Subject: welding arm and positioner for our cells

Hello,

We fit out welding cells for small metalwork firms. They can't find welders for repeat work on brackets and frames, so we want our own station: a six-axis arc welding arm with a tilt-and-turn positioner in front of it. We will need 150 stations a year.

The arm carries a torch of up to 6 kg, its centre of gravity up to 100 mm in front of the mounting face and 50 mm off the axis. It must reach 1,300 mm from the waist axis to the wrist centre, and its three main axes must run at 200°/s or more. The torch cable has to stay close to the arm, because loose cables catch on jigs.

The positioner takes 200 kg of jig and work, up to 600 mm across. The centre of gravity lies up to 150 mm above the plate and 150 mm off its middle. It must tilt a right angle to either side and turn the work right round, with any 180° move done in 4 s. The plate may be no higher than 900 mm for loading.

Some things are fixed. Our torch mount has a 55 mm spigot, six M4 screws on a 62 mm circle and a 4 mm dowel on that circle; its cable arrives from behind through a 40 mm hole. Wire is 1.2 mm on 15 kg spools to ISO 544 S 270. We weld at 350 A, 60% duty. Our cabinet has eight servo channels at 200 V three-phase, 7.8 kW in all.

The stations stand indoors on concrete, among spatter, fume and grinding dust, for two shifts a day.

They will be built by a fabrication and machine shop. It has no press dies or injection moulds, and its assembly hoist lifts 400 kg.

Regards

# The design

## What the loads come to

The positioner sets the largest torque. With the plate on edge, 200 kg acts 150 mm above a plate that is itself some way off the tilt axis. The arm's worst case is full stretch, level, with 6 kg at the torch. The link masses used here are estimates to be weighed: upper arm 25 kg, elbow with feeder 30 kg, forearm 9 kg, wrist 3 kg.

## Where the heavy things go

| Choice | Taken | Rejected, and why |
|---|---|---|
| Wire spool, 15.7 kg | On the turret | Behind the elbow it adds 15.7 × 9.81 × 0.45 = 69 N m to a shoulder that already needs 487 of its 514 N m |
| Plate height | 240 mm above the tilt axis | Level with the axis, the load's lever falls from 390 to 150 mm, but the cheeks, 188 mm in radius, then stand beside the work in the torch's way |
| Cradle support | Two cheeks | One cheek puts about 330 kg × 9.81 × 0.34 m = 1,100 N m of tilting moment on the reducer's bearings |
| Wrist motors | On the forearm | Behind the elbow they need two nested tubes through the roll axis. At 3 mm of wall and 5 mm of bearing each, a 50 mm bore shrinks to 18 mm, too small for the hose pack |

The waist stands 1,075 mm from the tilt axis. A 450 mm pedestal lifts the shoulder to 850 mm, near the plate's 815 mm.

## Reach and links

The shoulder lies 155 mm in front of the waist axis. The upper arm is 615 mm long, and the forearm's axis runs 200 mm above the elbow with 640 mm to the wrist. Reach is 155 + 615 + √(640² + 200²) = 1,440 mm.

A kilogram in the upper arm costs the shoulder about 2.8 N m, and one in the forearm about 10.6. So turret and upper arm are ductile iron, while everything cast beyond the elbow joint is aluminium.

## Torque, axis by axis

Rated output is motor torque × ratio × efficiency. Peak is 2.4 times that, except where noted.

| Axis | Needed, N m | Rated output, N m | Reducer rating, N m |
|---|---|---|---|
| J1 waist | 440, to reach 240°/s in 0.6 s with 63 kg m² | 276 (peak 662) | 490 |
| J2 shoulder | 9.81 × (6×1.49 + 3×1.31 + 9×1.08 + 30×0.66 + 25×0.29) = 487 | 514 | 600 |
| J3 elbow | about 130 at full stretch | 241 | 245 |
| J4 roll | about 15 | 34 | – |
| J5 bend | 6 × 9.81 × 0.206 + 1.2 = 13 | 16 | 16 |
| J6 twist | 6 × 9.81 × 0.05 = 2.9 | 8 | – |
| P1 tilt | about 970 | 1,054 | 1,078 |
| P2 turn | 200 × 9.81 × 0.15 = 294 | 514 | 600 |

For P1, the load gives 200 × 9.81 × 0.39 = 765 N m. The faceplate adds 47 × 9.81 × 0.233 = 107, and the hub, reducer and beam about 50. With the 294 N m of side offset at right angles, the worst tilt angle needs about 970. The estimated 50 could grow to 140 before the rated output is passed.

J1, J2, J3 and both positioner axes use cycloidal reducers, whose own bearings carry the joint; at P1 an idle bearing shares the load. P2 repeats J2's motor and reducer, which saves a variant. J4 and J5 use belts and 50:1 strain-wave units. J6 goes through a belt and a bevel pair, 18:1 in all. Amplifiers limit J5 to 34 N m and J6 to 13 N m, to protect gears and belt.

## Getting cables through turning joints

The waist reducer is hollow, and the harness rises through a 40 mm tube. One turn of harness in the base takes up the rotation. The harness then passes outside the shoulder, through two windows in the upper arm, and outside the elbow.

The feeder rides behind the elbow, in line with the roll axis. The torch cable therefore runs straight through J4, beside a forearm with only one cheek, and through the hollow tool flange. A rotary coupling in the torch mount keeps J6 from twisting it.

Seven 10 mm² leads feed the wire drive and five feed the torch. At 60% duty, 350 A heats like 271 A, or 5.4 A/mm² in the torch cable.

## Keeping weld current out of the bearings

The faceplate sits on a 6 mm laminate disc, with laminate dowels and bushes. Current leaves by a copper ring and two 32 mm brushes: 175 A each, 22 A/cm². The brushes are rated 200 A.

## Tilt axis in a welded frame

Two welded cheeks won't hold two bores in line. Only the drive cheek has a machined seat, and it alone sets the axis. The idle bearing is self-aligning; its housing shifts 3 mm each way and is tightened where the trunnion puts it. With the plate on edge, its back clears the stand's aprons by 25 mm.

The tilt swings 200 kg where people load, and a runaway ignores software limits. So a dog welded to the cradle meets one of two blocks on the drive cheek 2° past either limit, where the plate still clears the aprons by 12 mm. Peak drive torque and load together, 2,530 + 970 = 3,500 N m, press on a block with 26 kN at 135 mm, or 59 N/mm² on S235. At the idle end the stops would let the open beam twist. The 59 N/mm² leaves out the welds and the blow at 70°/s: both have to be worked out before release, and the blow tested.

## Pieces and how they are made

At 150 a year, sand patterns, cut plate and turned bar suit the shop, and none needs a die or mould.

| Pieces | Material | Process and what it asks |
|---|---|---|
| Base | Cast iron | Sand cast; draft, 2.5 mm stock on machined faces |
| Turret, upper arm | Ductile iron | Sand cast round cores; the arm's windows carry its core |
| Elbow housing, forearm and its cover | A356 | Sand cast, milled |
| Wrist body, gear cap | 6061-T6 | Milled from block |
| Pedestal, stand, cradle | S235 | Cut and welded; seats machined afterwards |
| Stop block and dog | S355 | Plasma-cut |
| Hubs, spindle, shafts, trunnion, tool flange | C45 | Turned |
| J1 pinion | 16MnCr5 | Hobbed, case-hardened |
| Hoods, feeder case | DC01 | Laser-cut, folded |
| Insulators, brush holders | Phenolic laminate | Turned or cut |
| Cable guide, tube mouth | PA12 | Powder-printed |

Motors with brakes and absolute encoders, reducers, bevel gears, belts, bearings, wire drive, torch and connectors are bought.

## Assembly and service

The waist reducer goes under the turret, then the base on its output, then shoulder, arm, elbow and forearm. The wrist is built on the bench. The harness is threaded from below before the base cover closes. The positioner is assembled whole and lifted by two swivel eyes on to its anchored floor plate.

The J4 belt lies behind one cover, the J5 and J6 belts behind another, and all three are tensioned at slotted motor mounts. The arm's two encoder batteries sit behind a hatch and are changed in turn, so the turn counts survive.

## Check against the brief

| Target | Verdict |
|---|---|
| 6 kg torch at the stated offset | To be tested; J2 has only 5% in hand at full stretch, on estimated masses that leave out the cables; weigh both and redo the sum before release, with a larger J2 motor if it fails |
| 1,300 mm reach | Met, 1,440 mm |
| 200°/s on main axes | Met, 230 to 240°/s; J2's motor then runs at 4,840 of 5,000 rpm |
| Cable close to the arm | To be tested; it lies open beside the forearm, and the wire conduit arches free behind the arm; where its loop can catch must be worked out, and a guide added there |
| 200 kg at the stated offsets | Met on drive torque, P1 with 8% in hand; the turn reducer also takes up to 500 N m of bending, to be checked with its maker |
| Tilt and turn | Met, ±90° and ±360° |
| 180° in 4 s | Met by calculation: 2.6 s at 70°/s plus a 0.5 s ramp |
| 600 mm work, 900 mm loading height | Met, 710 mm plate at 815 mm |
| Torch mount, S 270 spool | Spigot, screws, dowel and spool met; a guide in the flange's 40 mm hole leaves the cable 27 mm, and the buyer has yet to say whether theirs passes; if not, the guide needs a wider bore |
| 350 A at 60% | Sized for it; heating to be tested |
| Eight channels, 7.8 kW | Channels met; the motors' rated output totals 7.2 kW, and the draw with losses is to be tested. All eight at once stay within 7.8 kW only at about 92% efficiency or better, so the cycle's draw must be calculated first |
| Spatter and dust, two shifts | To be tested; the life of reducers, belts and brushes at two shifts isn't worked out yet |
| No dies or moulds | Met |
| 400 kg hoist | Met by estimate; the heaviest lift is the positioner, 345 kg |

Weak spots, all still open:
- The harness turn in the base has a 44 mm radius, and twist makes it flex as if on 32 mm. The base has no more room, so it needs a life test. If the cables' makers ask for more than 32 mm, the base must grow or J1's travel shrink.
- The waist's stop dog bends in a runaway and must then be replaced. Whether it takes up ½ × 63 × 4.19² = 553 J without breaking is still to be calculated.
- Only J1, J2, J3's forward end and the tilt have hard stops; the rest rely on software limits, which a runaway ignores. What J4, J5, J6 and P2 could then strike or tear decides which of them need stops too. J3's rear end needs a hard stop before release; that need is missed, and the model still lacks it. At −100° the feeder bracket passes only about 5 mm behind the upper arm, so it has to be worked out how far to cut the travel, and where a lug clears the bracket and the motor leads.
- J6 turns when J5 moves, and the controller must correct for it.

design.py (build123d, millimetres) builds the pieces and their assembly, and ends with product, the parts list, where each made piece names the folder of its shop programs. Its other words: bodies: what moves as one, the first standing still; joins: how the copies of a body hold; joints: a tree, each at 0 in the pose drawn; couples: gears, screws, belts and cables; springs: their two ends; cables: drawn only; order: each copy with the way it comes from, and how far; show: about six seconds of the product at work; stands: false if it is held, hung or bolted down; mounted: what a wall, door or bench holds; carries: the load of its use; yearly: how many are made in a year; spec: the ratings, loads, sizes and flows of such a product; drives: what moves each axis; tools: tool points with their payload; harnesses: wires and cables with their ends, holds and runs, cut to length. Part 1 of 6:

FILE: design.py
"""Six-axis arc welding arm on a pedestal, with a tilt-and-turn positioner.

Each link has a frame of its own on its axis: X forward, Y to the robot's left, Z up.
"""
import functools
import math
from bisect import bisect
from collections import namedtuple
from itertools import accumulate

from build123d import *


X, Y, Z, ORIGIN = Vector(1, 0, 0), Vector(0, 1, 0), Vector(0, 0, 1), Vector(0, 0, 0)
CUT = Mode.SUBTRACT

# ---------------------------------------------------------------- axes
ROBOT_AT, PEDESTAL_H = (-25, 1075), 450
SHOULDER_X, SHOULDER_Z, ARM_L, ELBOW_Z, FOREARM_L, WRIST_L = 155, 400, 615, 200, 640, 100
TILT_Z, PLATE_Z = 575, 240
POSE = {"J1": -5.5, "J2": 30.5, "J3": -5, "J4": 38, "J5": 40, "J6": -64, "P1": 47.5, "P2": 0}
TRAVEL = {"J1": (-170, 170), "J2": (-90, 155), "J3": (-100, 85), "J4": (-155, 155), "J5": (-135, 135), "J6": (-205, 205), "P1": (-90, 90), "P2": (-360, 360)}

# ---------------------------------------------------------------- fits and standard parts
LEAD_IN, PLAY, TIGHT, SNUG, STOCK = 0.5, 0.04, 0.04, 0.02, 2.5  # chamfer; a pilot's clearance; a press fit; a bearing's seat; machining stock on castings
PITCH = {2.5: 0.45, 3: 0.5, 4: 0.7, 5: 0.8, 6: 1, 8: 1.25, 10: 1.5, 12: 1.75, 16: 2}  # ISO 261 coarse
CLEARANCE = {2.5: 2.9, 3: 3.4, 4: 4.5, 5: 5.5, 6: 6.6, 8: 9, 10: 11, 12: 13.5, 16: 17.5}  # ISO 273 medium
CAP_HEAD = {2.5: (4.5, 2), 3: (5.5, 2.5), 4: (7, 3), 5: (8.5, 4), 6: (10, 5), 8: (13, 6), 10: (16, 8), 12: (18, 10), 16: (24, 14)}  # ISO 4762: head, key
BUTTON_HEAD = {3: (5.7, 1.65, 2), 4: (7.6, 2.2, 2.5), 5: (9.5, 2.75, 3), 6: (10.5, 3.3, 4), 8: (14, 4.4, 5)}  # ISO 7380: head, height, key
HEX_HEAD = {12: (18, 7.5), 16: (24, 10)}  # ISO 4017: across flats, height
NUT_SIZES = {3: (5.5, 2.4), 4: (7, 3.2), 6: (10, 5.2), 12: (18, 10.8)}  # ISO 4032: across flats, height
WASHER_SIZES = {6: (6.4, 12, 1.6), 8: (8.4, 16, 1.6), 16: (17, 30, 3)}  # ISO 7089: bore, outside, thickness
WASHER_T, END_WASHER, FLOAT_WASHER = WASHER_SIZES[6][2], (4.3, 12, 1), (8.4, 23, 4)  # the last two are ISO 7093 and DIN 6340
PANEL_NUTS = {12: 15, 16: 19, 25: 30}  # thread x 1.5: across flats
COUNTERBORE = {3: 6, 4: 8, 5: 10, 6: 11, 8: 15, 10: 18, 12: 20, 16: 30}

# ---------------------------------------------------------------- motors: flange on z = 0, shaft toward +z, sockets on the +y side
Servo = namedtuple("Servo", "square stator brake encoder pilot pilot_h pcd m flange shaft shaft_l key facing")
SERVO_130 = Servo(130, 120, 45, 32, 110, 5, 145, 8, 12, 22, 55, 6, -1)  # 2 kW, 7.7 N m
SERVO_110 = Servo(110, 120, 40, 32, 95, 5, 130, 8, 12, 19, 45, 6, -1)  # 1.5 kW, 5 N m at 9 A; 163 V between phases at J2's 4,840 rpm
SHORT_110 = SERVO_110._replace(stator=80)  # 1 kW, 3.2 N m
SERVO_80 = Servo(80, 92, 36, 30, 70, 3, 90, 5, 10, 16, 35, 5, 1)  # 750 W, 2.4 N m
SERVO_60 = Servo(60, 64, 32, 27, 50, 3, 70, 5, 9, 14, 28, 5, 0)  # 200 W, 0.64 N m
SERVO_40 = Servo(40, 46, 27, 17, 30, 2.5, 46, 3, 6, 8, 12, 0, 0)  # 100 W, 0.32 N m
LONG_40 = SERVO_40._replace(stator=57)  # 150 W, 0.48 N m
PILOT_DEPTH = 6  # of the bores that centre the large motors
SHAFT_FLAT = 3  # from the axis to the flat on the two small motors' shafts

# ---------------------------------------------------------------- cycloidal reducers: flange on z = 0, output toward +z
Cyclo = namedtuple("Cyclo", "flange body back thick case face carrier pcd m n out_pcd out_m out_n bore wall servo")
CYCLO_HOLLOW = Cyclo(222, 182, 15, 25, 45, 53, 156, 204, 10, 8, 120, 10, 8, 50, 67, SERVO_110)
CYCLO_110 = Cyclo(244, 204, 14, 20, 60, 71, 176, 226, 10, 12, 140, 12, 8, 35, 50, SERVO_130)
CYCLO_60 = Cyclo(190, 156, 12, 24, 48, 56, 130, 174, 8, 12, 100, 12, 6, 35, 40, SERVO_110)
CYCLO_25 = Cyclo(145, 116, 12, 20, 45, 53, 96, 131, 6, 12, 72, 10, 6, 30, 30, SERVO_80)
CYCLO_SEAL, O_CORD, INPUT_END, END_CAP_W = (8, 7), 2, 45, 7
# The grease rooms' face seals, ISO 3601, as (bore, cord): one under each motor's flange, and one under J1's carrier inside its screws
SEAL_130, SEAL_110, SEAL_80, J1_FACE_SEAL = (SERVO_130.pilot, O_CORD), (SERVO_110.pilot, O_CORD), (74, 1.5), (80, O_CORD)
GLANDS = {1.5: (2.1, 1.1), 2: (2.8, 1.5)}  # cord: the groove's width and depth, for a quarter of squeeze

# ---------------------------------------------------------------- gears and belts
MODULE, J1_PINION_TEETH, J1_WHEEL_TEETH = 1.5, 26, 82
BEVEL_MODULE, BEVEL_PINION_TEETH, BEVEL_WHEEL_TEETH, BEVEL_FACE, BEVEL_SHIFT, BEVEL_BACKLASH = 1, 14, 72, 7, 0.3, 0.03
Belt = namedtuple("Belt", "pitch back pitch_line groove_w groove_depth")
HTD_5M, HTD_3M = Belt(5, 1.5, 0.57, 3.3, 2.1), Belt(3, 1.2, 0.38, 1.9, 1.25)
Stage = namedtuple("Stage", "belt width small large")
J4_STAGE, J5_STAGE, J6_STAGE = Stage(HTD_5M, 15, 36, 54), Stage(HTD_5M, 9, 20, 30), Stage(HTD_3M, 9, 16, 56)

# ---------------------------------------------------------------- heavy-duty connectors, EN 175301-801: flange, screws, panel cut-out, hood
Housing = namedtuple("Housing", "flange screws cutout hood")
SIZE_16B, SIZE_10B = Housing((43, 113), (32, 103), (35, 82), (43, 93)), Housing((43, 93), (32, 83), (35, 62), (43, 73))

# ---------------------------------------------------------------- pedestal and base
PEDESTAL_FOOT, PEDESTAL_TOP, PEDESTAL_T, COLUMN_D, COLUMN_WALL, GUSSET_T = 550, 320, 20, 220, 8, 10
PEDESTAL_TOP_T, PEDESTAL_TOP_STOCK, PEDESTAL_WAY = 23, 25, 190  # the opening vents the column and takes the base's drains
COLUMN_L = PEDESTAL_H - PEDESTAL_T - PEDESTAL_TOP_T
BASE_BOLTS, BASE_FOOT, BASE_FOOT_T, BASE_R, BASE_H, BASE_DECK = 260, 298, 22, 131, 158, 102
BASE_COVER_D, BASE_COVER_T, BASE_COVER_Z, BASE_COVER_PCD = 246, 2, 5, 230  # sunk in the foot, under the harness's loop
NECK_X, BOX_L, BOX_W, BOX_H, BOX_Z, BOX_WALL = -149, 90, 150, 100, 68, 3  # connector box
PANEL_X = NECK_X - BOX_L
BLOCK_X, BLOCK_Z, BLOCK_T, BLOCK, BLOCK_SCREWS, HORN_W, HORN_TOP = 145, 89, 25, (70, 62), (40, 32), 20, 143  # J1 stop
DOG_Z, DOG_T, DOG_SCREWS, TONGUE_W, TONGUE_Z = 213, 20, (48, 30), 24, (123, 180)
DOWEL, BASE_DOWELS = (10, 24), [Vector(100, -128), Vector(-100, 128)]  # ISO 2338

# ---------------------------------------------------------------- turret
TURRET_R, SKIRT_Z, TURRET_Z, DECK_Z, TURRET_BACK = 139, 134, 178, 232, -142
J1_SEAT_Z = TURRET_Z + CYCLO_HOLLOW.wall
J1_FACE_Z = TURRET_Z - CYCLO_HOLLOW.face
J1_MOTOR = Vector(-MODULE * (J1_PINION_TEETH + J1_WHEEL_TEETH) / 2, 0, J1_SEAT_Z)
J1_BEARING, J1_BEARING_Z, TUBE_SEAL = (55, 72, 9), 215, (45, 62, 7)
J1_GEAR_Z, J1_GEAR_W, TUBE_D, TUBE_BORE, TUBE_L = 197, 16, 46, 40, 137
J2_MOTOR = Vector(SHOULDER_X, -20, SHOULDER_Z)
J2_SEAT = J2_MOTOR - Y * CYCLO_60.wall
J2_RING_R = 100

# ---------------------------------------------------------------- upper arm: rows of (height, half width, outer y, inner y)
ARM_PARTING, ARM_WALL = -117, 7
ARM_ROWS = [(-105, 105, -176, -102), (40, 100, -176, -102), (110, 80, -168, -96), (170, 69, -154, -72), (240, 63, -142, -64),
            (350, 57, -136, -62), (460, 53, -134, -63), (520, 58, -134, -82), (575, 70, -134, -98), (690, 75, -134, -98)]
ARM_WINDOWS, ARM_WINDOW = (238, 402), (96, 44)  # core prints and cable ways
WINDOW_WALLS = [(-140, 6.5), (-131.5, 1)]  # at each window, the middle of the wall and its slope in degrees
J2_BOLT_Y, J3_BOLT_Y = -142, -121  # floors of the hubs' recesses
ARM_USER_HOLES = (290, 440)  # in the inner face, for a user's hose brackets
PAD_DRAFT = 0.02
BUFFERS = [(at, Vector(math.copysign(1, at.X), PAD_DRAFT, 0).normalized()) for at in (Vector(68, -90, 215), Vector(-70, -90, 190), Vector(59, -106, 500))]
BUFFER_D, BUFFER_H, ARM_GATE = 28, 14, Vector(106.5, ARM_PARTING, 0)

# ---------------------------------------------------------------- elbow
J3_MOTOR = Vector(0, -22, 0)
J3_SEAT = J3_MOTOR - Y * CYCLO_25.wall
J3_RING_R = 76
HOUSING_BACK, HOUSING_FRONT, HOUSING_W, HOUSING_R = 100, 283, 136, 36
SEAL_COVER, SEAL_COVER_T, SEAL_COVER_PITCH, USER_PAD_Z = (124, 124, 14), 2, 106, 273
CASE_FRONT, CASE_FLOOR, CASE_R = 135, 126, 50
J4_CENTRES, J4_SLANT = 112, -34
J4_WAY = Vector(0, math.cos(math.radians(J4_SLANT)), math.sin(math.radians(J4_SLANT)))
J4_AXIS = Z * ELBOW_Z
J4_MOTOR = J4_AXIS + J4_WAY * J4_CENTRES + X * CASE_FRONT
J4_PULLEY_X, J4_PULLEY_W, J4_RING_X, J4_SEAT_X, J4_OUT_X, J4_BEARING_X, SPINDLE_END = 104, 15, 128, 150, 162, 258, 290
J4_RING_PCD, J4_OUT_PCD, J4_IN_PCD, SPINDLE_PCD, J4_BORE, SLEEVE_D, SPINDLE_D = 110, 85, 66, 60, 50, 54, 70
JUNCTION_X, JUNCTION_Y, JUNCTION_Z = (140, 232), -134, (162, 256)
SHELF_Z, SHELF_SCREWS = 127, [(x, y) for x in (-30, 50) for y in (-12, 26)]
GASKET_T, LID_T, SERVICE_T = 1, 3, 4

# ---------------------------------------------------------------- forearm: the cheek's outline as (x, z, corner radius)
ROOT_X, ROOT_R, ROOT_FLOOR = 286, 70, 308
CHEEK = [(292, -62, 14), (400, -42, 60), (445, -14, 60), (520, -12, 120), (612, -47, 60), (688, -47, 46), (688, 47, 46), (612, 47, 60), (478, 122, 30), (292, 122, 12)]
CROWN = [*CHEEK[:4], (612, -37, 60), (678, -37, 36), (678, 37, 36), (622, 41, 60), *CHEEK[8:]]
CHEEK_IN, CHEEK_RIM, COVER_OUT, COVER_WALL = -48, -76, -103, 4
HUMP_Y, HUMP_Z, HUMP_WALL = 26, (54, 122), 4.5
COVER_SCREWS = [(301, 113), (385, 114), (470, 114), (560, 67), (681, 0), (585, -28), (470, -5), (303, -48)]
J5_MOTOR, J6_MOTOR = Vector(430, -71, 84), Vector(335, -82, 84)
MOTOR_PLATE_T, MOTOR_PLATE_SLOTS, WRIST_PULLEY_W, PULLEY_GAP, PULLEY_WEB = 3, [(-18, -34), (18, -34), (0, -50)], 10, 5, 1.4
TONGUE_Y, J5_SEAT_Y, J5_WALL_Y, J5_RING_D, J5_RING_PCD, J5_OUT_PCD, J5_SCREWS, J5_RING_SINK = -52, -62, -74, 84, 74, 50, 12, 4
GROMMET = Vector(383, -32, HUMP_Z[0])
HUMP_PLUG = Vector(368, HUMP_Y, 97)

# ---------------------------------------------------------------- wrist and torch
WRIST_D, WRIST_BACK, WRIST_FRONT, RETAINER_T, RETAINER_PCD, CAP_PCD, CAP_T, GEAR_ROOM = 88, 4, 62, 10, 79, 82, 6.5, 76
EAR_R, EAR_OUT, EAR_FACE = 32, -45, -38.5
# Along J5's axis, from the wrist's centre: bearings as (bore, outside, width), each with its inner face
PINION_BEARING, PINION_BEARING_Z, PULLEY_BEARING, PULLEY_BEARING_Z = (10, 19, 5), 39, (12, 21, 5), 80
NOSE_BEARING, NOSE_BEARING_Z, HUB_BEARING, HUB_BEARING_Z = (17, 26, 5), 46.5, (25, 37, 7), -J5_SEAT_Y
PILOTS, PILOT_END = (30, 36), 52  # the sleeve that centres the wrist body on J5's output
# Along J6's axis
REAR_SEAL, LOCK_THREAD, LOCK_NUT_D, LOCK_NUT_Z, WHEEL_END, SHIM = (43, 53, 4), (45, 1), 54, (5, 11), 27.5, (45, 55, 0.5)
FLANGE_D, FLANGE_PCD, FLANGE_BORE, FLANGE_PILOTS, FLANGE_DOWEL = 70, 62, 40, (55, 45), (4, 10)
SENSOR_L, HOLDER_L, NOSE_D, NOSE_L = 85, 65, 34, 25
NECK_D, NECK_WALL, NECK_START, NECK_STRAIGHT, NECK_R, NECK_ANGLE, NECK_TAIL = 14, 3, 90, 125, 100, 22, 48
# The tubes over the neck's current tube: outside, wall, and how far each stops short of its rear and its front end
NECK_SLEEVE, NECK_JACKET = (16, 1, 21, 0), (18, 1, 28, 24)
NECK_KEY, LINER_D, WIRE_WAY = (3, 1.5, 10), 4, 7  # the keyway's width, depth and length; the liner, and the bore that leaves the gas room round it

# ---------------------------------------------------------------- wire feeder and spool
FEEDER_X, FEEDER_Y, FEEDER_Z, FEEDER_T, HINGE_Y = (-365, -135), (-70, 60), (156, 306), 2, 6
BRACKET_T, BRACKET_W, BRACKET_X = 4, 140, (-262, 64)
FEEDER_FEET, INSULATOR_SCREWS = [(-170, -15), (-235, -15)], [(x, y) for x in (-155, -248) for y in (-45, 40)]
FEED_ROLLS, DOOR_KNOB, DOOR_WINDOW, HINGES = (-225, -275), (-262, 196), (-252, 240, 120, 60), (-180, -300)
DOOR_EDGE, DOOR_RETURN, KNOB_SCALLOP = 18, 14, 20  # the door's lower edge above the floor; its end flanges; the bay in its window
FEEDER_LIP = DOOR_EDGE + 4  # the floor's upturned edge, on which the door shuts
CATCH_X, CATCH_T, CATCH_H, DRIVE_FOOT_H = (-293, -253), 20, 46, 18
SPOOL_AT, SPOOL_D, SPOOL_W, SPOOL_BORE, DRUM_D, DRUM_W = Vector(-112, 166, 332), 270, 100, 50.5, 300, 116  # ISO 544 S 270
SPOOL_PIN_R, SPOOL_PIN_HOLE = 44.5, 10
SPOOL_BRACKET_T, CONDUIT_ARM_L, CONDUIT_ARM_T, CONDUIT_SLANT, CONDUIT_Y = 6, 245, 6, 29, 92
COUPLING_HOLE, COUPLING_COLLAR, COUPLING_WASHER, COUPLING_L = 20, 3, 6, 44  # the live wire's couplings sit in insulating bushes

# ---------------------------------------------------------------- earth screws and cable clips
BASE_EARTH, ARM_EARTH, STAND_EARTH, LUG_T = Vector(-84, 36, 88), Vector(42, -155, 205), Vector(0, -77, 0), 0.8  # under the base's deck, on the upper arm and in the tilt adapter
BUSH_D, TRUNK_D, FEEDER_D, RETURN_D, BRANCH_D, BUSH_L, CLIP_W, POST_L = 30, 27, 24, 25, 10, 16, 14, 48
CLIP_SIZES = {BUSH_D: "Base clip", TRUNK_D: "Trunk clip", FEEDER_D: "Feeder clip", RETURN_D: "Return clip", BRANCH_D: "Branch clip"}

# ---------------------------------------------------------------- positioner
FLOOR_PLATE, FLOOR_T, PAD_T, FOOT_T = (1010, 750), 20, 20, 20
STAND_Z = FLOOR_T + PAD_T + FOOT_T
STAND_X, CHEEK_T, CHEEK_R, APRON_T, STAND_DECK_Z, EYE_X, EYE_Z = 390, 25, 188, 12, 150, 16, 760
FOOT_AT, FOOT_BOLT = (342, 238), 27
TILT_SEAT_X = STAND_X - 2
TILT_FLANGE_X = TILT_SEAT_X + CYCLO_110.thick
CRADLE_X, CRADLE_END_T, CRADLE_W, CRADLE_T, CRADLE_TOP, CRADLE_BOTTOM = 340, 20, 260, 10, 99, -105
CRADLE_IN = CRADLE_X - CRADLE_END_T
TURN_SEAT_Z, TURN_SPIGOT = 97, 170  # the face and the bore that are machined in the welded cradle's web
TURN_FLANGE_Z = TURN_SEAT_Z + CYCLO_60.wall
TURN_SEAT_D, TURN_SEAT_PCD, HUB_D, HUB_PCD, INSULATOR_T = 222, 200, 230, 200, 6
TRUNNION_D, TRUNNION_BORE, TRUNNION_PCD, IDLE_BEARING, IDLE_CAP_D, IDLE_CAP_PCD = 60, 44, 90, (60, 110, 28), 130, 156
IDLE_FLOAT = 3  # how far the idle bearing's housing shifts each way on its cheek
# The tilt's hard stops, in the gap between cradle and drive cheek: sizes along and across the radius, distances from the axis, thickness, and degrees past the limits
TILT_DOG, TILT_DOG_Y, TILT_STOP, TILT_STOP_Y, TILT_STOP_T, TILT_OVERRUN = (40, 60), 130, (30, 50), 136, 20, 2
PLATE_D, PLATE_T, PLATE_HOLE_RADII, PLATE_RINGS = 710, 15, (140, 220, 310), (178, 265)
BRUSHES, BRUSH_D, BRUSH_L, BRUSH_SPRING_L = [Vector(175, -44), Vector(175, 44)], 32, 50, 40
COLLECTOR, COLLECTOR_PCD = (296, 400, 5), 312  # bore, outside, thickness
PLATE_DOWEL, PLATE_DOWEL_SEAT, FIXTURE_DOWELS = (16, 30), 12, [Vector(120, 80), Vector(-120, -80)]
HOOD_T, HOOD_HALF, HOOD_TOP_HALF, HOOD_TOP, HOOD_SHOULDER, HOOD_BOTTOM = 2, 149, 64, 152, 34, -192
DRIVE_HOOD_L, DRIVE_HOOD_CUT, IDLE_HOOD_L, IDLE_HOOD_CUT = 465, (120, 175), 120, (70, 120)
HOOD_SCREW_Z, HOOD_EARTH_Y, HOOD_FLANGE, HOOD_FLANGE_TOP = (-160, -10), 40, 20, 10
FIXTURE, FIXTURE_T, FIXTURE_POST_X, FIXTURE_POST_L, FIXTURE_SHELF_T = (340, 216), 20, -215, 90, 10
WORK_FOOT, WORK_FOOT_T, WORK_H, WORK_LEAN, WORK_TUBE, WORK_TUBE_X = (306, 180), 10, 150, 32, (70, 110), 38
WORK_LIP = WORK_TUBE_X - WORK_H * math.tan(math.radians(WORK_LEAN)) - WORK_TUBE[0] / 2 / math.cos(math.radians(WORK_LEAN))
SOCKET_L, SOCKET_TUBES = 60, ((60, 55), (40, 55))


# ================================================================ sculpted bodies
def cross_section(x, y0, y1, z0, z1, n, mid, slope, side):
    """The outline across X at x: y0 to y1 wide at height mid, z0 to z1 high. n: 2 an ellipse, 3 full, 6 nearly square; (above, below) if they differ. Both halves lean in from mid by slope, the draft."""
    y, half, edges = (y0 + y1) / 2, (y1 - y0) / 2, []
    for high, power in zip((z1 - mid, z0 - mid), n if isinstance(n, tuple) else (n, n)):
        if abs(high) < 1e-6:
            edges.append(Edge.make_line((x, y1, mid), (x, y0, mid)))
            continue
        lean = min(slope * abs(high), 0.6 * half)
        turns = [k * math.pi / 400 for k in range(401)]
        rise = [abs(math.sin(t)) ** (2 / power) if 0 < k < 400 else 0 for k, t in enumerate(turns)]
        fine = [Vector(x, y + (half - lean * r) * math.copysign(abs(math.cos(t)) ** (2 / power), math.cos(t)), mid + high * r) for t, r in zip(turns, rise)]
        run = [0, *accumulate((b - a).length for a, b in zip(fine, fine[1:]))]
        spots = [(bisect(run, s := run[-1] * k / 12) - 1, s) for k in range(1, 12)]
        points = [fine[0], *(fine[i] + (fine[i + 1] - fine[i]) * ((s - run[i]) / (run[i + 1] - run[i])) for i, s in spots), fine[-1]]
        ways = [Vector(0, -lean, way * high).normalized() * (run[-1] / 12) for way in (1, -1)]
        edges.append(Edge.make_spline(points, ways, parameters=list(range(13)), scale=False))
    return Wire([edges[side < 0], Edge.make_line((x, y0, mid), (x, y1, mid))] if side else edges)


def rounded(s, depth, how):
    """Rows that close the end s over depth: a "dome", a barrel about "y" or "z" (which narrows at its tip, for draft), or "flat" with an edge of that radius."""
    x, y0, y1, z0, z1, n, mid = s
    y, out = (y0 + y1) / 2, []
    for f in (0.12, 0.2, 0.3, 0.4, 0.5, 0.6, 0.7, 0.8, 0.87, 0.93, 0.97, 0.99, 1):
        fy, fz = {"dome": (f, f), "y": (1, f), "z": (f, 1 - (1 - f) ** 4 * 1.3), "flat": (1, 1)}[how]
        edge = abs(depth) * (1 - f) * (how == "flat")
        out.append((x + depth * (1 - math.sqrt(1 - f * f)), y + (y0 - y) * fy + edge, y + (y1 - y) * fy - edge, mid + (z0 - mid) * fz + edge, mid + (z1 - mid) * fz - edge, n, mid))
    return out


def even(rows):
    """Rows at even steps, on curves that pass through the given ones and never overshoot them: a loft through uneven sections bulges."""
    flat = [(*r[:5], *(r[5] if isinstance(r[5], tuple) else (r[5], r[5])), r[6]) for r in rows]
    steps = [math.hypot(b[0] - a[0], max(abs(v - u) for u, v in zip(a[1:5], b[1:5]))) for a, b in zip(flat, flat[1:])]
    rates = [[(v - u) / h for u, v in zip(a, b)] for a, b, h in zip(flat, flat[1:], steps)]
    slopes = [rates[0], *([2 * p * q / (p + q) if p * q > 0 else 0 for p, q in zip(a, b)] for a, b in zip(rates, rates[1:])), rates[-1]]
    out, count = [], min(max(round(sum(steps) / 15), 20), 40)
    for i in range(count):
        s, k = i * sum(steps) / (count - 1), 0
        while k < len(steps) - 1 and s > steps[k]:
            s, k = s - steps[k], k + 1
        t, h = s / steps[k], steps[k]
        r = [(1 + 2 * t) * (1 - t) ** 2 * a + t * (1 - t) ** 2 * h * p + t * t * (3 - 2 * t) * b + t * t * (t - 1) * h * q for a, b, p, q in zip(flat[k], flat[k + 1], slopes[k], slopes[k + 1])]
        out.append((*r[:5], (r[5], r[6]), r[7]))
    return out


def laid(rows, wall, start, end, past):
    rows = [(*r[:5], r[5] if len(r) > 5 else 2.5, r[6] if len(r) > 6 else (r[3] + r[4]) / 2) for r in rows]
    if wall:
        slope = lambda k, i: (rows[min(k + 1, len(rows) - 1)][i] - rows[max(k - 1, 0)][i]) / (rows[min(k + 1, len(rows) - 1)][0] - rows[max(k - 1, 0)][0])
        rows = [(r[0], *(r[i] + wall * math.hypot(1, slope(k, i)) * (1 if i % 2 else -1) for i in range(1, 5)), *r[5:]) for k, r in enumerate(rows)]
    for way, how in ((1, start), (-1, end)):
        first, rest = (rows[0], rows[1:]) if way > 0 else (rows[-1], rows[-2::-1])
        first = (first[0] + way * (wall if how else -past * bool(wall)), *first[1:])
        rows = ((rounded(first, way * max(how[0] - wall, 1), how[1]) if how else [first]) + rest)[::way]
    return even(rows)


def body(rows, wall=0.0, start=None, end=None, side=0, past=1.0, draft=1.5, at=Plane.XY):
    """A smooth solid along X through rows (x, y0, y1, z0, z1, n, mid); n and mid may be left off; mid = z0 (a flat bottom) is for solid bodies with square or dome ends only.
    start, end: (depth, "dome", "y", "z" or "flat") closes that end inside the first or last x, round or with an edge radius, and the next row lies further in than depth; None cuts it square and leaves it open.
    With wall: the room inside, which runs past an open end. side: 1 or -1 gives only what lies above or below mid; a room then reaches 1 past it, so that a half shell is the one less the other. at: where X, Y and Z lie."""
    rows = [(*r[:6], r[6] - side * bool(wall)) for r in laid(rows, wall, start, end, past)]
    near = [(rows[max(k - 1, 0)], rows[min(k + 1, len(rows) - 1)]) for k in range(len(rows))]
    steep = [min(math.hypot(1, max(abs(b[1] - a[1]), abs(b[2] - a[2])) / (b[0] - a[0])), 4) for a, b in near]
    return Solid.make_loft([at * cross_section(*r, math.tan(math.radians(draft)) * s, side) for r, s in zip(rows, steep)])


# ================================================================ sketches and features
Drilled = namedtuple("Drilled", "at out d depth tap tap_depth flat ream", defaults=(0, 0, False, False))
Pocket = namedtuple("Pocket", "floor out w h r depth core fit angle lead_in", defaults=(0, False, 0, LEAD_IN))
Gland = namedtuple("Gland", "floor out r width depth")


def facing(at, out, angle=0):
    """The plane through a point with that normal, turned about it by angle."""
    out = Vector(out).normalized()
    across = Y if abs(out.X) > 0.99 else (X - out * out.X).normalized()
    return Plane(Vector(at), x_dir=across.rotate(Axis(ORIGIN, out), angle), z_dir=out)


def toward(at, out, angle=0):
    return facing(at, out, angle).location


def polar(r, angle):
    return r * math.cos(math.radians(angle)), r * math.sin(math.radians(angle))


def ring(centre, out, pcd, count, start=0):
    """Points on a bolt circle."""
    plane = facing(centre, out)
    return [plane.from_local_coords(polar(pcd / 2, start + 360 * k / count)) for k in range(count)]


def grid(centre, out, w, h):
    """The corners of a rectangle, or the ends of a line if a side is 0."""
    plane = facing(centre, out)
    return [plane.from_local_coords(p) for p in sorted({(a * w / 2, b * h / 2) for a in (-1, 1) for b in (-1, 1)})]


def outline(corners):
    """A face from corners (x, y) or (x, y, radius)."""
    points, ends, edges = [Vector(*c[:2]) for c in corners], [], []
    for k, corner in enumerate(corners):
        here = points[k]
        back, on = (points[k - 1] - here).normalized(), (points[(k + 1) % len(points)] - here).normalized()
        radius, half = corner[2] if len(corner) > 2 else 0, math.radians(back.get_angle(on)) / 2
        middle = here + (back + on).normalized() * (radius / math.sin(half) - radius) if radius else None
        ends.append((here + back * (radius / math.tan(half)), middle, here + on * (radius / math.tan(half))))
    for k, (start, middle, end) in enumerate(ends):
        if (start - ends[k - 1][2]).length > 1e-6:
            edges.append(Edge.make_line(ends[k - 1][2], start))
        if middle is not None:
            edges.append(Edge.make_three_point_arc(start, middle, end))
    face = Face(Wire(edges))
    return face if face.normal_at().Z > 0 else -face


def inset(corners, by):
    """Anticlockwise corners (x, y, radius) moved inward."""
    points, moved = [Vector(*c[:2]) for c in corners], []
    for k, corner in enumerate(corners):
        a, b = (points[k] - points[k - 1]).normalized(), (points[(k + 1) % len(points)] - points[k]).normalized()
        p = points[k] + Z.cross(a + b) * (by / (1 + a.dot(b)))
        moved.append((p.X, p.Y, max(corner[2] - math.copysign(1, a.cross(b).Z) * by, 2)))
    return moved


def panel(x0, x1, y0, y1, r=0):
    return outline([(x0, y0, r), (x1, y0, r), (x1, y1, r), (x0, y1, r)])


def centred(w, h, r=0, at=(0, 0)):
    return panel(at[0] - w / 2, at[0] + w / 2, at[1] - h / 2, at[1] + h / 2, r)


def oval(a, ra, b, rb):
    """Two circles and their common tangents."""
    a, b = Vector(*a), Vector(*b)
    way, lean = (b - a).normalized(), (ra - rb) / (b - a).length
    left, right = (way * lean + Z.cross(way) * (side * math.sqrt(1 - lean ** 2)) for side in (1, -1))
    return Face(Wire([Edge.make_three_point_arc(a + left * ra, a - way * ra, a + right * ra), Edge.make_line(a + right * ra, b + right * rb),
                      Edge.make_three_point_arc(b + right * rb, b + way * rb, b + left * rb), Edge.make_line(b + left * rb, a + left * ra)]))


def folded(points, t, r):
    """The section of a bent sheet. The points follow one face, and the metal lies to their left; r is the inside radius."""
    points, near, far = [Vector(*p) for p in points], [], []
    ways = [(b - a).normalized() for a, b in zip(points, points[1:])]
    for p, a, b in zip(points, [ways[0], *ways], [*ways, ways[-1]]):
        turn, q = a.cross(b).Z, p + Z.cross(a + b) * (t / (1 + a.dot(b)))
        near.append((p.X, p.Y, r + t if turn > 1e-9 else r if turn < -1e-9 else 0))
        far.append((q.X, q.Y, r if turn > 1e-9 else r + t if turn < -1e-9 else 0))
    return outline(near + far[::-1])


def trumpet(r, start, radius, angle, wall):
    """The section (r, z) of a cable's bell mouth: from a bore of radius r at start, it opens toward -z."""
    centre = Vector(r + radius, start)
    inner, outer = ([centre + Vector(*polar(size, 180 + angle * k / 2)) for k in range(3)] for size in (radius, radius - wall))
    lip = (inner[2] + outer[2]) / 2 + Vector(*polar(wall / 2, 270 + angle))
    return Face(Wire([Edge.make_three_point_arc(*inner), Edge.make_three_point_arc(inner[2], lip, outer[2]), Edge.make_three_point_arc(*outer[::-1]), Edge.make_line(outer[0], inner[0])]))


def level(axis, at):
    """The sketch plane across an axis: (y, z) across X, (x, z) across Y, (x, y) across Z."""
    return Plane.YZ.offset(at) if axis == X else Plane.XZ.offset(-at) if axis == Y else Plane.XY.offset(at)


def slab(sketch, axis, start, end, mode=Mode.ADD):
    """Extrudes a sketch between two stations of an axis."""
    extrude(level(axis, min(start, end)) * sketch, abs(end - start), dir=axis, mode=mode)


def blend(axis, stations, mode=Mode.ADD):
    """A ruled loft through (station, sketch)."""
    loft([level(axis, at) * sketch for at, sketch in stations], ruled=True, mode=mode)


def rod(at, way, d, length, mode=Mode.ADD):
    extrude(Face(Wire.make_circle(d / 2, facing(at, way))), length, dir=Vector(way).normalized(), mode=mode)


def eased(profile, chamfer_by=LEAD_IN):
    """A turned profile (r, z) with a lead-in chamfer on each square outside corner."""
    points, out = [Vector(*p) for p in profile], []
    sense = sum(points[k - 1].cross(p).Z for k, p in enumerate(points))
    for k, p in enumerate(points):
        a, b = p - points[k - 1], points[(k + 1) % len(points)] - p
        if p.X > 0 and a.cross(b).Z * sense > 0 and abs(a.dot(b)) < 1e-6 and min(a.length, b.length) > 2.2 * chamfer_by:
            out += [p - a.normalized() * chamfer_by, p + b.normalized() * chamfer_by]
        else:
            out.append(p)
    return [(p.X, p.Y) for p in out]


def stepped(outside, inside=(), start=0, chamfer_by=LEAD_IN):
    """A turned profile from steps (diameter, z where it ends), outside and inside."""
    def line(steps):
        return [p for (d, z), before in zip(steps, [start] + [s[1] for s in steps]) for p in ((d / 2, before), (d / 2, z))]
    return eased(line(outside) + line(inside or [(0, outside[-1][1])])[::-1], chamfer_by)


def turned(profile, at=ORIGIN, way=Z, mode=Mode.ADD):
    """Revolves a profile (r, z) about a line."""
    revolve(toward(at, way) * (Plane.XZ * outline(profile)), Axis(Vector(at), way), mode=mode)


def hexagon(across):
    return outline([polar(across / math.sqrt(3), 60 * k) for k in range(6)])


def plain(points, out, d, depth):
    """Flat-bottomed or through holes."""
    return [Drilled(Vector(p), out, d, depth, flat=True) for p in points]


def clear(points, out, m, depth, sink=0):
    """Clearance holes for a screw size, counterbored sink deep."""
    return (plain(points, out, COUNTERBORE[m], sink) if sink else []) + [Drilled(Vector(p), out, CLEARANCE[m], depth) for p in points]


def tapped(points, out, m, depth):
    """Tapped holes, drilled two pitches past the thread."""
    return [Drilled(Vector(p), out, round(m - PITCH[m] + 0.01, 1), depth + 2 * PITCH[m], m, depth) for p in points]


def reamed(points, out, d, depth):
    """H7 holes for pins."""
    return [Drilled(Vector(p), out, d, depth, ream=True) for p in points]


def zero_hole(at, out, d=4, depth=8):
    """At an axis' zero, this hole and its fellow in the next link take the setting pin or the two-pin gauge together."""
    return reamed([at], out, d, depth)


def drill(holes):
    """Cuts holes; threads stand at their major diameter."""
    for wide in sorted({h.d for h in holes}, reverse=True):
        tools = []
        for h in (h for h in holes if h.d == wide):
            r, point = h.d / 2, 0 if h.flat else 0.3 * h.d
            mouth = [(h.tap / 2, 0), (h.tap / 2, -h.tap_depth), (r, -h.tap_depth)] if h.tap else [(r, 0)]
            tools.append(toward(h.at, h.out) * Solid.revolve(Plane.XZ * outline([(0, 0), *mouth, (r, -h.depth), (0, -h.depth - point)]), 360, Axis.Z))
        add(tools, mode=CUT)


def seat(floor, out, d, depth, core=0, fit=False):
    """A round machined face or bore over a cored hole; a fit has a lead-in."""
    return Pocket(Vector(floor), out, d, d, d / 2, depth, core, fit)


def flat(floor, out, w, h, depth=STOCK, r=10, angle=0):
    """A machined flat, pocket or slot."""
    return Pocket(Vector(floor), out, w, h, r, depth, angle=angle)


def sealed_pilot(face, out, seal, core):
    """A motor's pilot bore, with a step at its mouth for the O-ring."""
    bore, (width, depth) = seal[0], GLANDS[seal[1]]
    return [seat(face - out * depth, out, bore + 2 * width, depth, core), seat(face - out * PILOT_DEPTH, out, bore, PILOT_DEPTH - depth, core, True)]


def gland(face, out, seal):
    """An O-ring's groove in a face."""
    width, depth = GLANDS[seal[1]]
    return Gland(face - out * depth, out, sum(seal) / 2, width, depth)


def groove(g):
    turned([(g.r - g.width / 2, 0), (g.r + g.width / 2, 0), (g.r + g.width / 2, g.depth), (g.r - g.width / 2, g.depth)], g.floor, g.out, CUT)


def machine(pockets):
    for p in pockets:
        if p.fit:
            turned([(0, 0), (p.r, 0), (p.r, p.depth - p.lead_in), (p.r + p.lead_in, p.depth), (0, p.depth)], p.floor, p.out, CUT)
        elif p.w == p.h == 2 * p.r:
            rod(p.floor, p.out, p.w, p.depth, CUT)
        else:
            extrude(facing(p.floor, p.out, p.angle) * centred(p.w, p.h, p.r), p.depth, dir=p.out, mode=CUT)


def flank(teeth, backlash, module=MODULE, shift=0):
    """An involute flank of 20 degrees, as (radius, half the tooth's angle in degrees) from root to tip."""
    pitch, angle = module * teeth / 2, math.radians(20)
    base, root, tip = pitch * math.cos(angle), pitch + (shift - 1.25) * module, pitch + (shift + 1) * module
    half = (module * (math.pi / 2 + 2 * shift * math.tan(angle)) - backlash) / (2 * pitch) + math.tan(angle) - angle
    radii = [root + (tip - root) * k / 4 for k in range(5)]
    return [(r, math.degrees(half - math.tan(a) + a)) for r in radii for a in [math.acos(min(base / r, 1))]]


def spur(teeth, backlash=0.1):
    """A spur gear's outline, with a tooth on +x."""
    side, edges = flank(teeth, backlash), []
    for k in range(teeth):
        up, down = ([Vector(*polar(r, 360 * k / teeth + s * a)) for r, a in side[::-s]] for s in (-1, 1))
        edges += [Edge.make_spline(up), Edge.make_line(up[-1], down[0]), Edge.make_spline(down),
                  Edge.make_line(down[-1], polar(side[0][0], 360 * (k + 1) / teeth - side[0][1]))]
    return Face(Wire(edges))


def bevel_gear(teeth, mate, bore, back, hub, hub_end, phase=0):
    """A straight bevel gear about +z with its apex at the origin and a gap at phase from +x; the pinion has the long addendum."""
    module, cone, shift = BEVEL_MODULE, math.atan2(teeth, mate), math.copysign(BEVEL_SHIFT, mate - teeth)
    reach, virtual = module * math.hypot(teeth, mate) / 2, teeth / math.cos(cone)
    toe = 1 - BEVEL_FACE / reach

    def heel(height):
        return reach * math.sin(cone) + height * math.cos(cone), reach * math.cos(cone) - height * math.sin(cone)
    tip, root = heel((shift + 1) * module), heel((shift - 1.6) * module)
    turned([(bore / 2, root[1] * toe), (root[0] * toe, root[1] * toe), (tip[0] * toe, tip[1] * toe), tip, root, (root[0], back), (hub / 2, back),
            (hub / 2, hub_end), (bore / 2 + LEAD_IN, hub_end), (bore / 2, hub_end - LEAD_IN)])
    side = [(heel(r - module * virtual / 2), 180 / teeth - a / math.cos(cone)) for r, a in flank(virtual, BEVEL_BACKLASH / 2, module, shift)]
    side.append((heel((shift + 1.3) * module), side[-1][1]))
    gap = [Vector(*polar(r, s * a), z) for s in (-1, 1) for (r, z), a in side[::-s]]
    cutter = Solid.make_loft([Wire.make_polygon([p * f for p in gap]) for f in (toe - 0.01, 1.005)], ruled=True)
    add([cutter.rotate(Axis.Z, phase + 360 * k / teeth) for k in range(teeth)], mode=CUT)


def pulley_d(belt, teeth):
    return round(teeth * belt.pitch / math.pi - 2 * belt.pitch_line, 2)


def pulley_grooves(belt, teeth, start, end):
    root, half = pulley_d(belt, teeth) / 2 - belt.groove_depth, belt.groove_w / 2
    groove = Pos(0, 0, start) * panel(root, root + 6, -half, half, half)
    extrude([groove.rotate(Axis.Z, 360 * k / teeth) for k in range(teeth)], end - start, dir=Z, mode=CUT)


def plate(sketch, t, holes=(), pockets=()):
    """A flat piece on z = 0."""
    with BuildPart() as part:
        extrude(sketch, t, dir=Z)
        machine(pockets)
        drill(holes)
    return part.part


def lathed(profile, holes=()):
    """A turned piece about z."""
    with BuildPart() as part:
        turned(profile)
        drill(holes)
    return part.part


def box_tube(w, h, wall, length):
    """A length of rectangular tube along z."""
    with BuildPart() as part:
        with BuildSketch():
            RectangleRounded(w, h, 2 * wall)
            RectangleRounded(w - 2 * wall, h - 2 * wall, wall, mode=CUT)
        extrude(amount=length)
    return part.part


def disc(d):
    return Face(Wire.make_circle(d / 2))


# ================================================================ cable clips: (body, screw's place, its axis, the cable's way, bundle)
def clip_ring(d):
    """Where a P-clip's eye lies from its screw: aside and above."""
    return Vector(0, d / 2 + 11, d / 2 + 2)


J2_CLIP_WAY = Vector(math.sin(math.radians(32)), 0, math.cos(math.radians(32)))
POSTS = {"deck": ("turret", Vector(-22, -98, DECK_Z + 2), Z), "side": ("turret", Vector(88, -134, 252), -Y),
         "elbow": ("elbow", Vector(20, -39, SHELF_Z + BRACKET_T), Z), "cradle": ("cradle", Vector(105, 62, CRADLE_TOP - CRADLE_T), -Z)}
CLIPS = {"base": ("ground", Vector(-88, -8, BASE_EARTH.Z), -Z, X, BUSH_D),
         "deck": ("turret", POSTS["deck"][1] + Z * POST_L, Z, -Y, TRUNK_D),
         "side": ("turret", POSTS["side"][1] - Y * POST_L, -Y, J2_CLIP_WAY, TRUNK_D),
         "arm low": ("upper arm", Vector(22, -170, 150), -Y, Z, TRUNK_D),
         "arm high": ("upper arm", Vector(22, -137, 482), -Y, Z, TRUNK_D),
         "elbow": ("elbow", Vector(37, JUNCTION_Y - SERVICE_T, 150), -Y, Z, TRUNK_D),
         "roll": ("elbow", POSTS["elbow"][1] + Z * POST_L, Z, X, BRANCH_D),
         "shelf": ("elbow", Vector(50, 8, SHELF_Z - 16), -Z, -Y, BRANCH_D),
         "cradle": ("cradle", POSTS["cradle"][1] - Z * POST_L, -Z, -X, RETURN_D),
         "case": ("elbow", Vector(-165, FEEDER_Y[0], 190), -Y, -X, FEEDER_D)}


def clip_hole(name, depth=12):
    return tapped([CLIPS[name][1]], CLIPS[name][2], 6, depth)


POST_PROFILE = stepped([(16, POST_L)])
POST_HOLES = clear([(0, 0, POST_L)], Z, 6, POST_L)


def make_clip_post():
    return lathed(POST_PROFILE, POST_HOLES)


# ================================================================ pedestal
PEDESTAL_ANCHORS = grid(Z * PEDESTAL_T, Z, 490, 340) + grid(Z * PEDESTAL_T, Z, 340, 490)
PEDESTAL_JACKS = grid(Z * PEDESTAL_T, Z, 496, 496)
PEDESTAL_FOOT_HOLES = clear(PEDESTAL_ANCHORS, Z, 16, PEDESTAL_T) + tapped(PEDESTAL_JACKS, Z, 12, PEDESTAL_T + 4)
PEDESTAL_EARTH = Vector(PEDESTAL_TOP / 2, 105, PEDESTAL_TOP_T / 2)  # for the cell's bonding strap
PEDESTAL_TOOLING = grid(Z * PEDESTAL_TOP_STOCK, Z, 240, 90)
PEDESTAL_TOP_HOLES = (tapped(grid(Z * PEDESTAL_TOP_STOCK, Z, BASE_BOLTS, BASE_BOLTS), Z, 16, PEDESTAL_TOP_STOCK + 4) + clear(PEDESTAL_TOOLING, Z, 8, PEDESTAL_TOP_STOCK)
                      + reamed([p + Z * PEDESTAL_TOP_STOCK for p in BASE_DOWELS], Z, DOWEL[0], PEDESTAL_TOP_STOCK - PEDESTAL_TOP_T + DOWEL[1] / 2) + tapped([PEDESTAL_EARTH], X, 6, 14))


def make_pedestal_foot():
    return plate(centred(PEDESTAL_FOOT, PEDESTAL_FOOT, 30), PEDESTAL_T, PEDESTAL_FOOT_HOLES)


def make_pedestal_column():
    with BuildPart() as part:
        with BuildSketch():
            Circle(COLUMN_D / 2)
            Circle(COLUMN_D / 2 - COLUMN_WALL, mode=CUT)
        extrude(amount=COLUMN_L)
    return part.part


def make_pedestal_gusset():
    return plate(outline([(15, 0), (160, 0), (160, 20), (42, COLUMN_L), (15, COLUMN_L), (0, COLUMN_L - 15), (0, 15)]), GUSSET_T)


def pedestal_top_blank():
    with BuildSketch() as sketch:
        RectangleRounded(PEDESTAL_TOP, PEDESTAL_TOP, 25)
        Circle(PEDESTAL_WAY / 2, mode=CUT)
    return sketch.sketch.face()


def make_pedestal_top():
    """Faced and drilled after welding."""
    return plate(pedestal_top_blank(), PEDESTAL_TOP_T, PEDESTAL_TOP_HOLES)


# ================================================================ base
BOX_SCREWS = grid((NECK_X, 0, BOX_Z), -X, BOX_W - 18, BOX_H - 18)
WELD_SOCKET, J1_ZERO_Z = Vector(-182, -BOX_W / 2, BOX_Z - 18), SKIRT_Z + 8
BASE_POCKETS = [flat(ORIGIN, -Z, BASE_FOOT + 10, BASE_FOOT + 10)._replace(core=140), seat(Z * BASE_COVER_Z, -Z, BASE_COVER_D + 2, BASE_COVER_Z, 210),
                seat((0, 0, J1_FACE_Z + 5), Z, 184, STOCK, 140),
                seat((0, 0, J1_FACE_Z), Z, CYCLO_HOLLOW.carrier, 5, 52, True), seat((0, 0, J1_FACE_Z - TUBE_SEAL[2]), Z, TUBE_SEAL[1], TUBE_SEAL[2], 52, True)]
BASE_COVER_SCREWS = ring(Z * BASE_COVER_Z, Z, BASE_COVER_PCD, 6)
BASE_GLAND = gland(Z * J1_FACE_Z, Z, J1_FACE_SEAL)
BASE_HOLES = (clear(grid(Z * BASE_FOOT_T, Z, BASE_BOLTS, BASE_BOLTS), Z, 16, BASE_FOOT_T, 2)
              + clear(ring(Z * BASE_DECK, -Z, CYCLO_HOLLOW.out_pcd, CYCLO_HOLLOW.out_n), -Z, 10, 28) + tapped(BASE_COVER_SCREWS, -Z, 4, 8)
              + tapped(BOX_SCREWS, -X, 5, 11) + [h for p in grid((BLOCK_X, 0, BLOCK_Z), X, *BLOCK_SCREWS) for h in tapped([p], X, 12, 23 if p.Z > BLOCK_Z else 32)]
              + clip_hole("base") + tapped([BASE_EARTH], -Z, 6, 14) + reamed(BASE_DOWELS, -Z, DOWEL[0], DOWEL[1] / 2 + 2) + zero_hole((0, BASE_R - 2, J1_ZERO_Z), Y, 6, 11))

BASE_DRAINS = [Drilled(p, -Z, 8, 16) for p in ring(Z * BASE_DECK, -Z, 202, 4, 45)]  # they also hold it for milling


@functools.cache
def base_casting():
    """A drum on a four-lugged foot, open below, with the reducer's deck inside and a neck for the connector box."""
    half, waist = BASE_FOOT / 2, BASE_R + 4
    with BuildPart() as part:
        corner = [(waist, 70, 30), (half, 108, 20), (half, half, 19), (108, half, 20), (70, waist, 30)]
        foot = [(*tuple(Vector(x, y).rotate(Axis.Z, a))[:2], r) for a in (0, 90, 180, 270) for x, y, r in corner]
        blend(Z, [(-STOCK, outline(foot)), (BASE_FOOT_T, outline(inset(foot, 0.6)))])
        turned([(0, 0), (BASE_R + 3, 0), (BASE_R + 3, BASE_FOOT_T), (BASE_R, BASE_FOOT_T + 6), (BASE_R - 3, BASE_H, 3), (0, BASE_H)])
        slab(panel(-BOX_W / 2 - 2, BOX_W / 2 + 2, 0, BOX_Z + BOX_H / 2 + 2, 8), X, NECK_X, -90)
        slab(centred(BLOCK[0] + 4, BLOCK[1] + 2, 6, (0, BLOCK_Z)), X, 110, BLOCK_X)
        turned([(0, -STOCK), (108, -STOCK), (108, 14), (121, 28, 6), (120, BASE_DECK, 8), (0, BASE_DECK)], mode=CUT)
        turned([(0, 90), (28, 90), (28, J1_FACE_Z + STOCK), (75, J1_FACE_Z + STOCK), (75, J1_FACE_Z + 5 + STOCK), (87, J1_FACE_Z + 5 + STOCK),
                (89, 114, 5), (118, 114, 5), (119.5, BASE_H), (0, BASE_H)], mode=CUT)
        slab(centred(112, 66, 10, (0, 63)), X, NECK_X, -95, CUT)
        for at in (CLIPS["base"][1], BASE_EARTH):  # bosses for the harness clip and the earth screw
            turned([(0, 0), (9, 0), (10, BASE_DECK + 2 - at.Z), (0, BASE_DECK + 2 - at.Z)], at)
    return part.part


def make_base():
    with BuildPart() as part:
        add(base_casting())
        machine(BASE_POCKETS)
        groove(BASE_GLAND)
        drill(BASE_HOLES + BASE_DRAINS)
    return part.part


def make_base_cover():
    """Shuts J1's cable loop into the base, so that the arm stands on its foot anywhere; four holes drain it."""
    top = Z * BASE_COVER_T
    return plate(disc(BASE_COVER_D), BASE_COVER_T, plain(ring(top, Z, BASE_COVER_PCD, 6), Z, CLEARANCE[4], BASE_COVER_T) + plain(ring(top, Z, 40, 4), Z, 6, BASE_COVER_T))


STOP_BLOCK_HOLES = clear(grid(Z * BLOCK_T, Z, *BLOCK_SCREWS), Z, 12, BLOCK_T)


def make_stop_block():
    """Its horn stands up beside the turret's skirt, in the way of the dog's tongue."""
    w, h = BLOCK[0] / 2, BLOCK[1] / 2
    half = [(w, -h, 5), (w, h, 5), (HORN_W / 2, h, 3), (HORN_W / 2, HORN_TOP - BLOCK_Z, 2)]
    return plate(outline(half + [(-x, y, r) for x, y, r in half[::-1]]), BLOCK_T, STOP_BLOCK_HOLES)


# The battery board hangs on a hatch in the box's side
HATCH, HATCH_SCREWS, BOARD, BOARD_T, BOARD_SCREWS, CELL_X, STANDOFF_L = (88, 84), (77, 56), (60, 62), 1.6, (51, 53), 9.5, 8
HATCH_AT = Vector(BOX_W / 2, 0, BOX_L / 2)
HATCH_WINDOW = flat(HATCH_AT - X * (BOX_WALL + 0.5), X, BOARD[1] + 4, BOARD[0] + 4, BOX_WALL + 0.5, 4)
CONNECTOR_BOX_HOLES = ([Drilled(Vector(WELD_SOCKET.Y, WELD_SOCKET.Z - BOX_Z, WELD_SOCKET.X - PANEL_X), -X, 25, BOX_WALL)]
                       + tapped(grid(HATCH_AT, X, *HATCH_SCREWS[::-1]), X, 4, BOX_WALL + 2))

def make_connector_box():
    with BuildPart() as part:
        add(box_tube(BOX_W, BOX_H, BOX_WALL, BOX_L))
        machine([HATCH_WINDOW])
        drill(CONNECTOR_BOX_HOLES)
    return part.part


# On the connector plate, seen from inside: the power and the signal socket, whose sizes differ and whose levers point apart, and the gas inlet
PANEL_SOCKETS, PANEL_GAS = [(SIZE_16B, (0, -25)), (SIZE_10B, (10, 25))], (-52, 20)


def socket_holes(housing):
    """Cuts a housing's opening and its screw holes out of a sketch."""
    RectangleRounded(*housing.cutout, 2, mode=CUT)
    with GridLocations(*housing.screws, 2, 2):
        Circle(CLEARANCE[4] / 2, mode=CUT)


def make_connector_plate():
    with BuildPart() as part:
        with BuildSketch():
            RectangleRounded(BOX_W, BOX_H, 6)
            with GridLocations(BOX_W - 18, BOX_H - 18, 2, 2):
                Circle(CLEARANCE[5] / 2, mode=CUT)
            for housing, at in PANEL_SOCKETS:
                with Locations(Pos(*at) * Rot(0, 0, 90)):
                    socket_holes(housing)
            with Locations(PANEL_GAS):
                Circle(6, mode=CUT)
        extrude(amount=LID_T)
    return part.part


BATTERY_HATCH_HOLES = tapped(grid(Z * LID_T, Z, *BOARD_SCREWS), Z, 3, 5)


def make_battery_hatch():
    return plate(centred(*HATCH, 5), LID_T, BATTERY_HATCH_HOLES + plain(grid(Z * LID_T, Z, *HATCH_SCREWS), Z, CLEARANCE[4], LID_T))


def make_battery_board():
    """Two cells back the encoders up, each through its own diode, so that one holds the counts while the other is changed."""
    pegs = [(x + 6 * s, 23.2 * s, BOARD_T) for x in (-CELL_X, CELL_X) for s in (-1, 1)]
    return plate(centred(*BOARD), BOARD_T, plain(grid(Z * BOARD_T, Z, *BOARD_SCREWS), Z, 3.2, BOARD_T) + plain(pegs, Z, 2.6, BOARD_T))


# ================================================================ turret
def motor_holes(servo, at, out):
    return tapped(ring(at, out, servo.pcd, 4, 45), out, servo.m, 2 * servo.m + 2)


def case_holes(cyclo, at, out):
    return tapped(ring(at, out, cyclo.pcd, cyclo.n, 180 / cyclo.n), out, cyclo.m, 2 * cyclo.m + 5)


TURRET_BACK_SCREWS = grid((TURRET_BACK, 0, DOG_Z), -X, *DOG_SCREWS)
J1_PLUGS, J2_PLUGS = [Vector(x, y, DECK_Z) for x, y in ((52, 30), (0, 62))], grid(J2_MOTOR, Y, 138, 0)
TURRET_POCKETS = [seat(Z * TURRET_Z, -Z, 236, STOCK, 176), seat(Z * (TURRET_Z + 16), -Z, CYCLO_HOLLOW.body, 16, 140, True),
                  flat((-84, 0, J1_SEAT_Z), Z, 126, 126), *sealed_pilot(J1_MOTOR, Z, SEAL_110, 50),
                  seat(Z * 222, Z, TUBE_D, J1_SEAT_Z + STOCK - 222, 40, True),
                  seat(Z * (J1_BEARING_Z + 9), -Z, J1_BEARING[1] - SNUG, 7, 40, True), seat(Z * (J1_BEARING_Z + 10), -Z, 67, 1, 40),
                  seat(J2_SEAT, -Y, 2 * J2_RING_R + 2, STOCK, 148), seat(J2_SEAT + Y * 13, -Y, CYCLO_60.body, 13, 56, True),
                  seat(J2_MOTOR, Y, 164, STOCK, 56), *sealed_pilot(J2_MOTOR, Y, SEAL_110, 56), flat((TURRET_BACK, 0, 210), -X, 130, 96)]
TURRET_HOLES = (case_holes(CYCLO_HOLLOW, Z * TURRET_Z, -Z) + motor_holes(SERVO_110, J1_MOTOR, Z)
                + case_holes(CYCLO_60, J2_SEAT, -Y) + motor_holes(SERVO_110, J2_MOTOR, Y)
                + tapped(TURRET_BACK_SCREWS, -X, 12, 22) + tapped(J1_PLUGS, Z, 8, 18) + tapped(J2_PLUGS, Y, 8, 30)
                + zero_hole((0, TURRET_R + 2, J1_ZERO_Z), Y, 6, 11) + zero_hole(J2_SEAT + Vector(J2_RING_R, 10, 0), X)
                + [h for name in ("deck", "side") for h in tapped([POSTS[name][1]], POSTS[name][2], 6, 14)])


@functools.cache
def turret_casting():
    """A drum with a slanting rim, J1's gear room below its deck, and the shoulder's ring on a web."""
    with BuildPart() as part:
        turned([(0, SKIRT_Z), (TURRET_R + 2, SKIRT_Z, 2), (TURRET_R + 2, SKIRT_Z + 12), (TURRET_R - 1, SKIRT_Z + 18), (TURRET_R - 4, 330),
                (TURRET_R - 13, 330), (TURRET_R - 15, DECK_Z, 8), (0, DECK_Z)])
        split(bisect_by=Plane((0, 0, 284), z_dir=(-0.27, -0.1, 1)), keep=Keep.BOTTOM)
        slab(outline([(TURRET_BACK - STOCK, -59, 12), (-20, -59, 12), (32, -25, 20), (32, 25, 20), (-20, 59, 12), (TURRET_BACK - STOCK, 59, 12)]), Z, 170, J1_SEAT_Z + STOCK)
        slab(panel(-150, -90, -64, 64), Z, J1_SEAT_Z + STOCK, 300, CUT)
        rod(J2_SEAT - Y * 70, Y, 2 * J2_RING_R + 12, 70, CUT)
        rod(J2_MOTOR, Y, 2 * J2_RING_R - 6, 150, CUT)
        slab(outline([(42, 220), (118, 220), (134, 268, 60), (222, 332), (SHOULDER_X, SHOULDER_Z), (60, 420), (42, 300)]), Y, J2_SEAT.Y + 3, J2_MOTOR.Y - 3)
        turned([(0, -STOCK), (80, -STOCK), (80, 0), (J2_RING_R, 0, 8), (J2_RING_R, CYCLO_60.wall + STOCK), (0, CYCLO_60.wall + STOCK)], J2_MOTOR, -Y)
        slab(centred(26, 30, 5, (-48, -92)), Z, DECK_Z - 4, 312)  # lug for J2's rear buffer
        slab(outline([(88, 166), (164, 166, 3), (154, 190, 3), (88, 206)]), Y, -102, -76)  # lug for J2's front buffer
        for name, length in (("deck", 8), ("side", 40)):
            rod(POSTS[name][1], -POSTS[name][2], 22, length)
        turned([(0, SKIRT_Z), (132, SKIRT_Z), (130.5, TURRET_Z - STOCK, 4), (88.5, TURRET_Z - STOCK), (88.5, TURRET_Z + 14), (75, TURRET_Z + 14),
                (74, 217, 5), (20, 217), (20, 260), (0, 260)], mode=CUT)
        rod((J1_MOTOR.X, 0, 194), Z, 52, 60, CUT)
        turned([(0, -5), (30, -5), (30, 29.5), (75.5, 29.5), (75.5, 45), (0, 45)], J2_MOTOR, -Y, CUT)
    return part.part


def make_turret():
    with BuildPart() as part:
        add(turret_casting())
        machine(TURRET_POCKETS)
        drill(TURRET_HOLES)
    return part.part


PINION_L, PINION_HUB = 41, 32
PINION_KEYWAY = SERVO_110.shaft / 2 + 2.8  # DIN 6885, 6 x 6
J1_PINION_PROFILE = stepped([(MODULE * (J1_PINION_TEETH + 2), J1_GEAR_W), (PINION_HUB, PINION_L)], [(SERVO_110.shaft, PINION_L)])
J1_PINION_HOLES = tapped([(0, PINION_HUB / 2, 31)], Y, 6, 9)


def make_j1_pinion():
    with BuildPart() as part:
        turned(J1_PINION_PROFILE)
        with BuildSketch():
            Circle(MODULE * J1_PINION_TEETH)
            add(spur(J1_PINION_TEETH), mode=CUT)
        extrude(amount=J1_GEAR_W, mode=CUT)
        slab(panel(0, PINION_KEYWAY, -SERVO_110.key / 2, SERVO_110.key / 2), Z, 0, PINION_L, CUT)
        drill(J1_PINION_HOLES)
    return part.part


CABLE_TUBE_PROFILE = stepped([(TUBE_SEAL[0], TUBE_L - 28), (TUBE_D - 2 * PLAY, TUBE_L)], [(TUBE_BORE, TUBE_L)])


def make_cable_tube():
    return lathed(CABLE_TUBE_PROFILE)


def make_tube_mouth():
    """A bell mouth on the cable tube's lower end, which keeps the harness off the steel's edge."""
    socket = TUBE_SEAL[0] / 2 + 0.1
    with BuildPart() as part:
        revolve(Plane.XZ * trumpet(TUBE_BORE / 2 - 0.3, 0, 30, 40, 3), Axis.Z)
        turned([(socket, 8), (socket, 0), (socket - 1, 0), (socket + 2.5, -14), (socket + 2.5, 8)])
    return part.part


STOP_DOG_HOLES = clear(grid(Z * DOG_T, Z, *DOG_SCREWS), Z, 12, DOG_T)
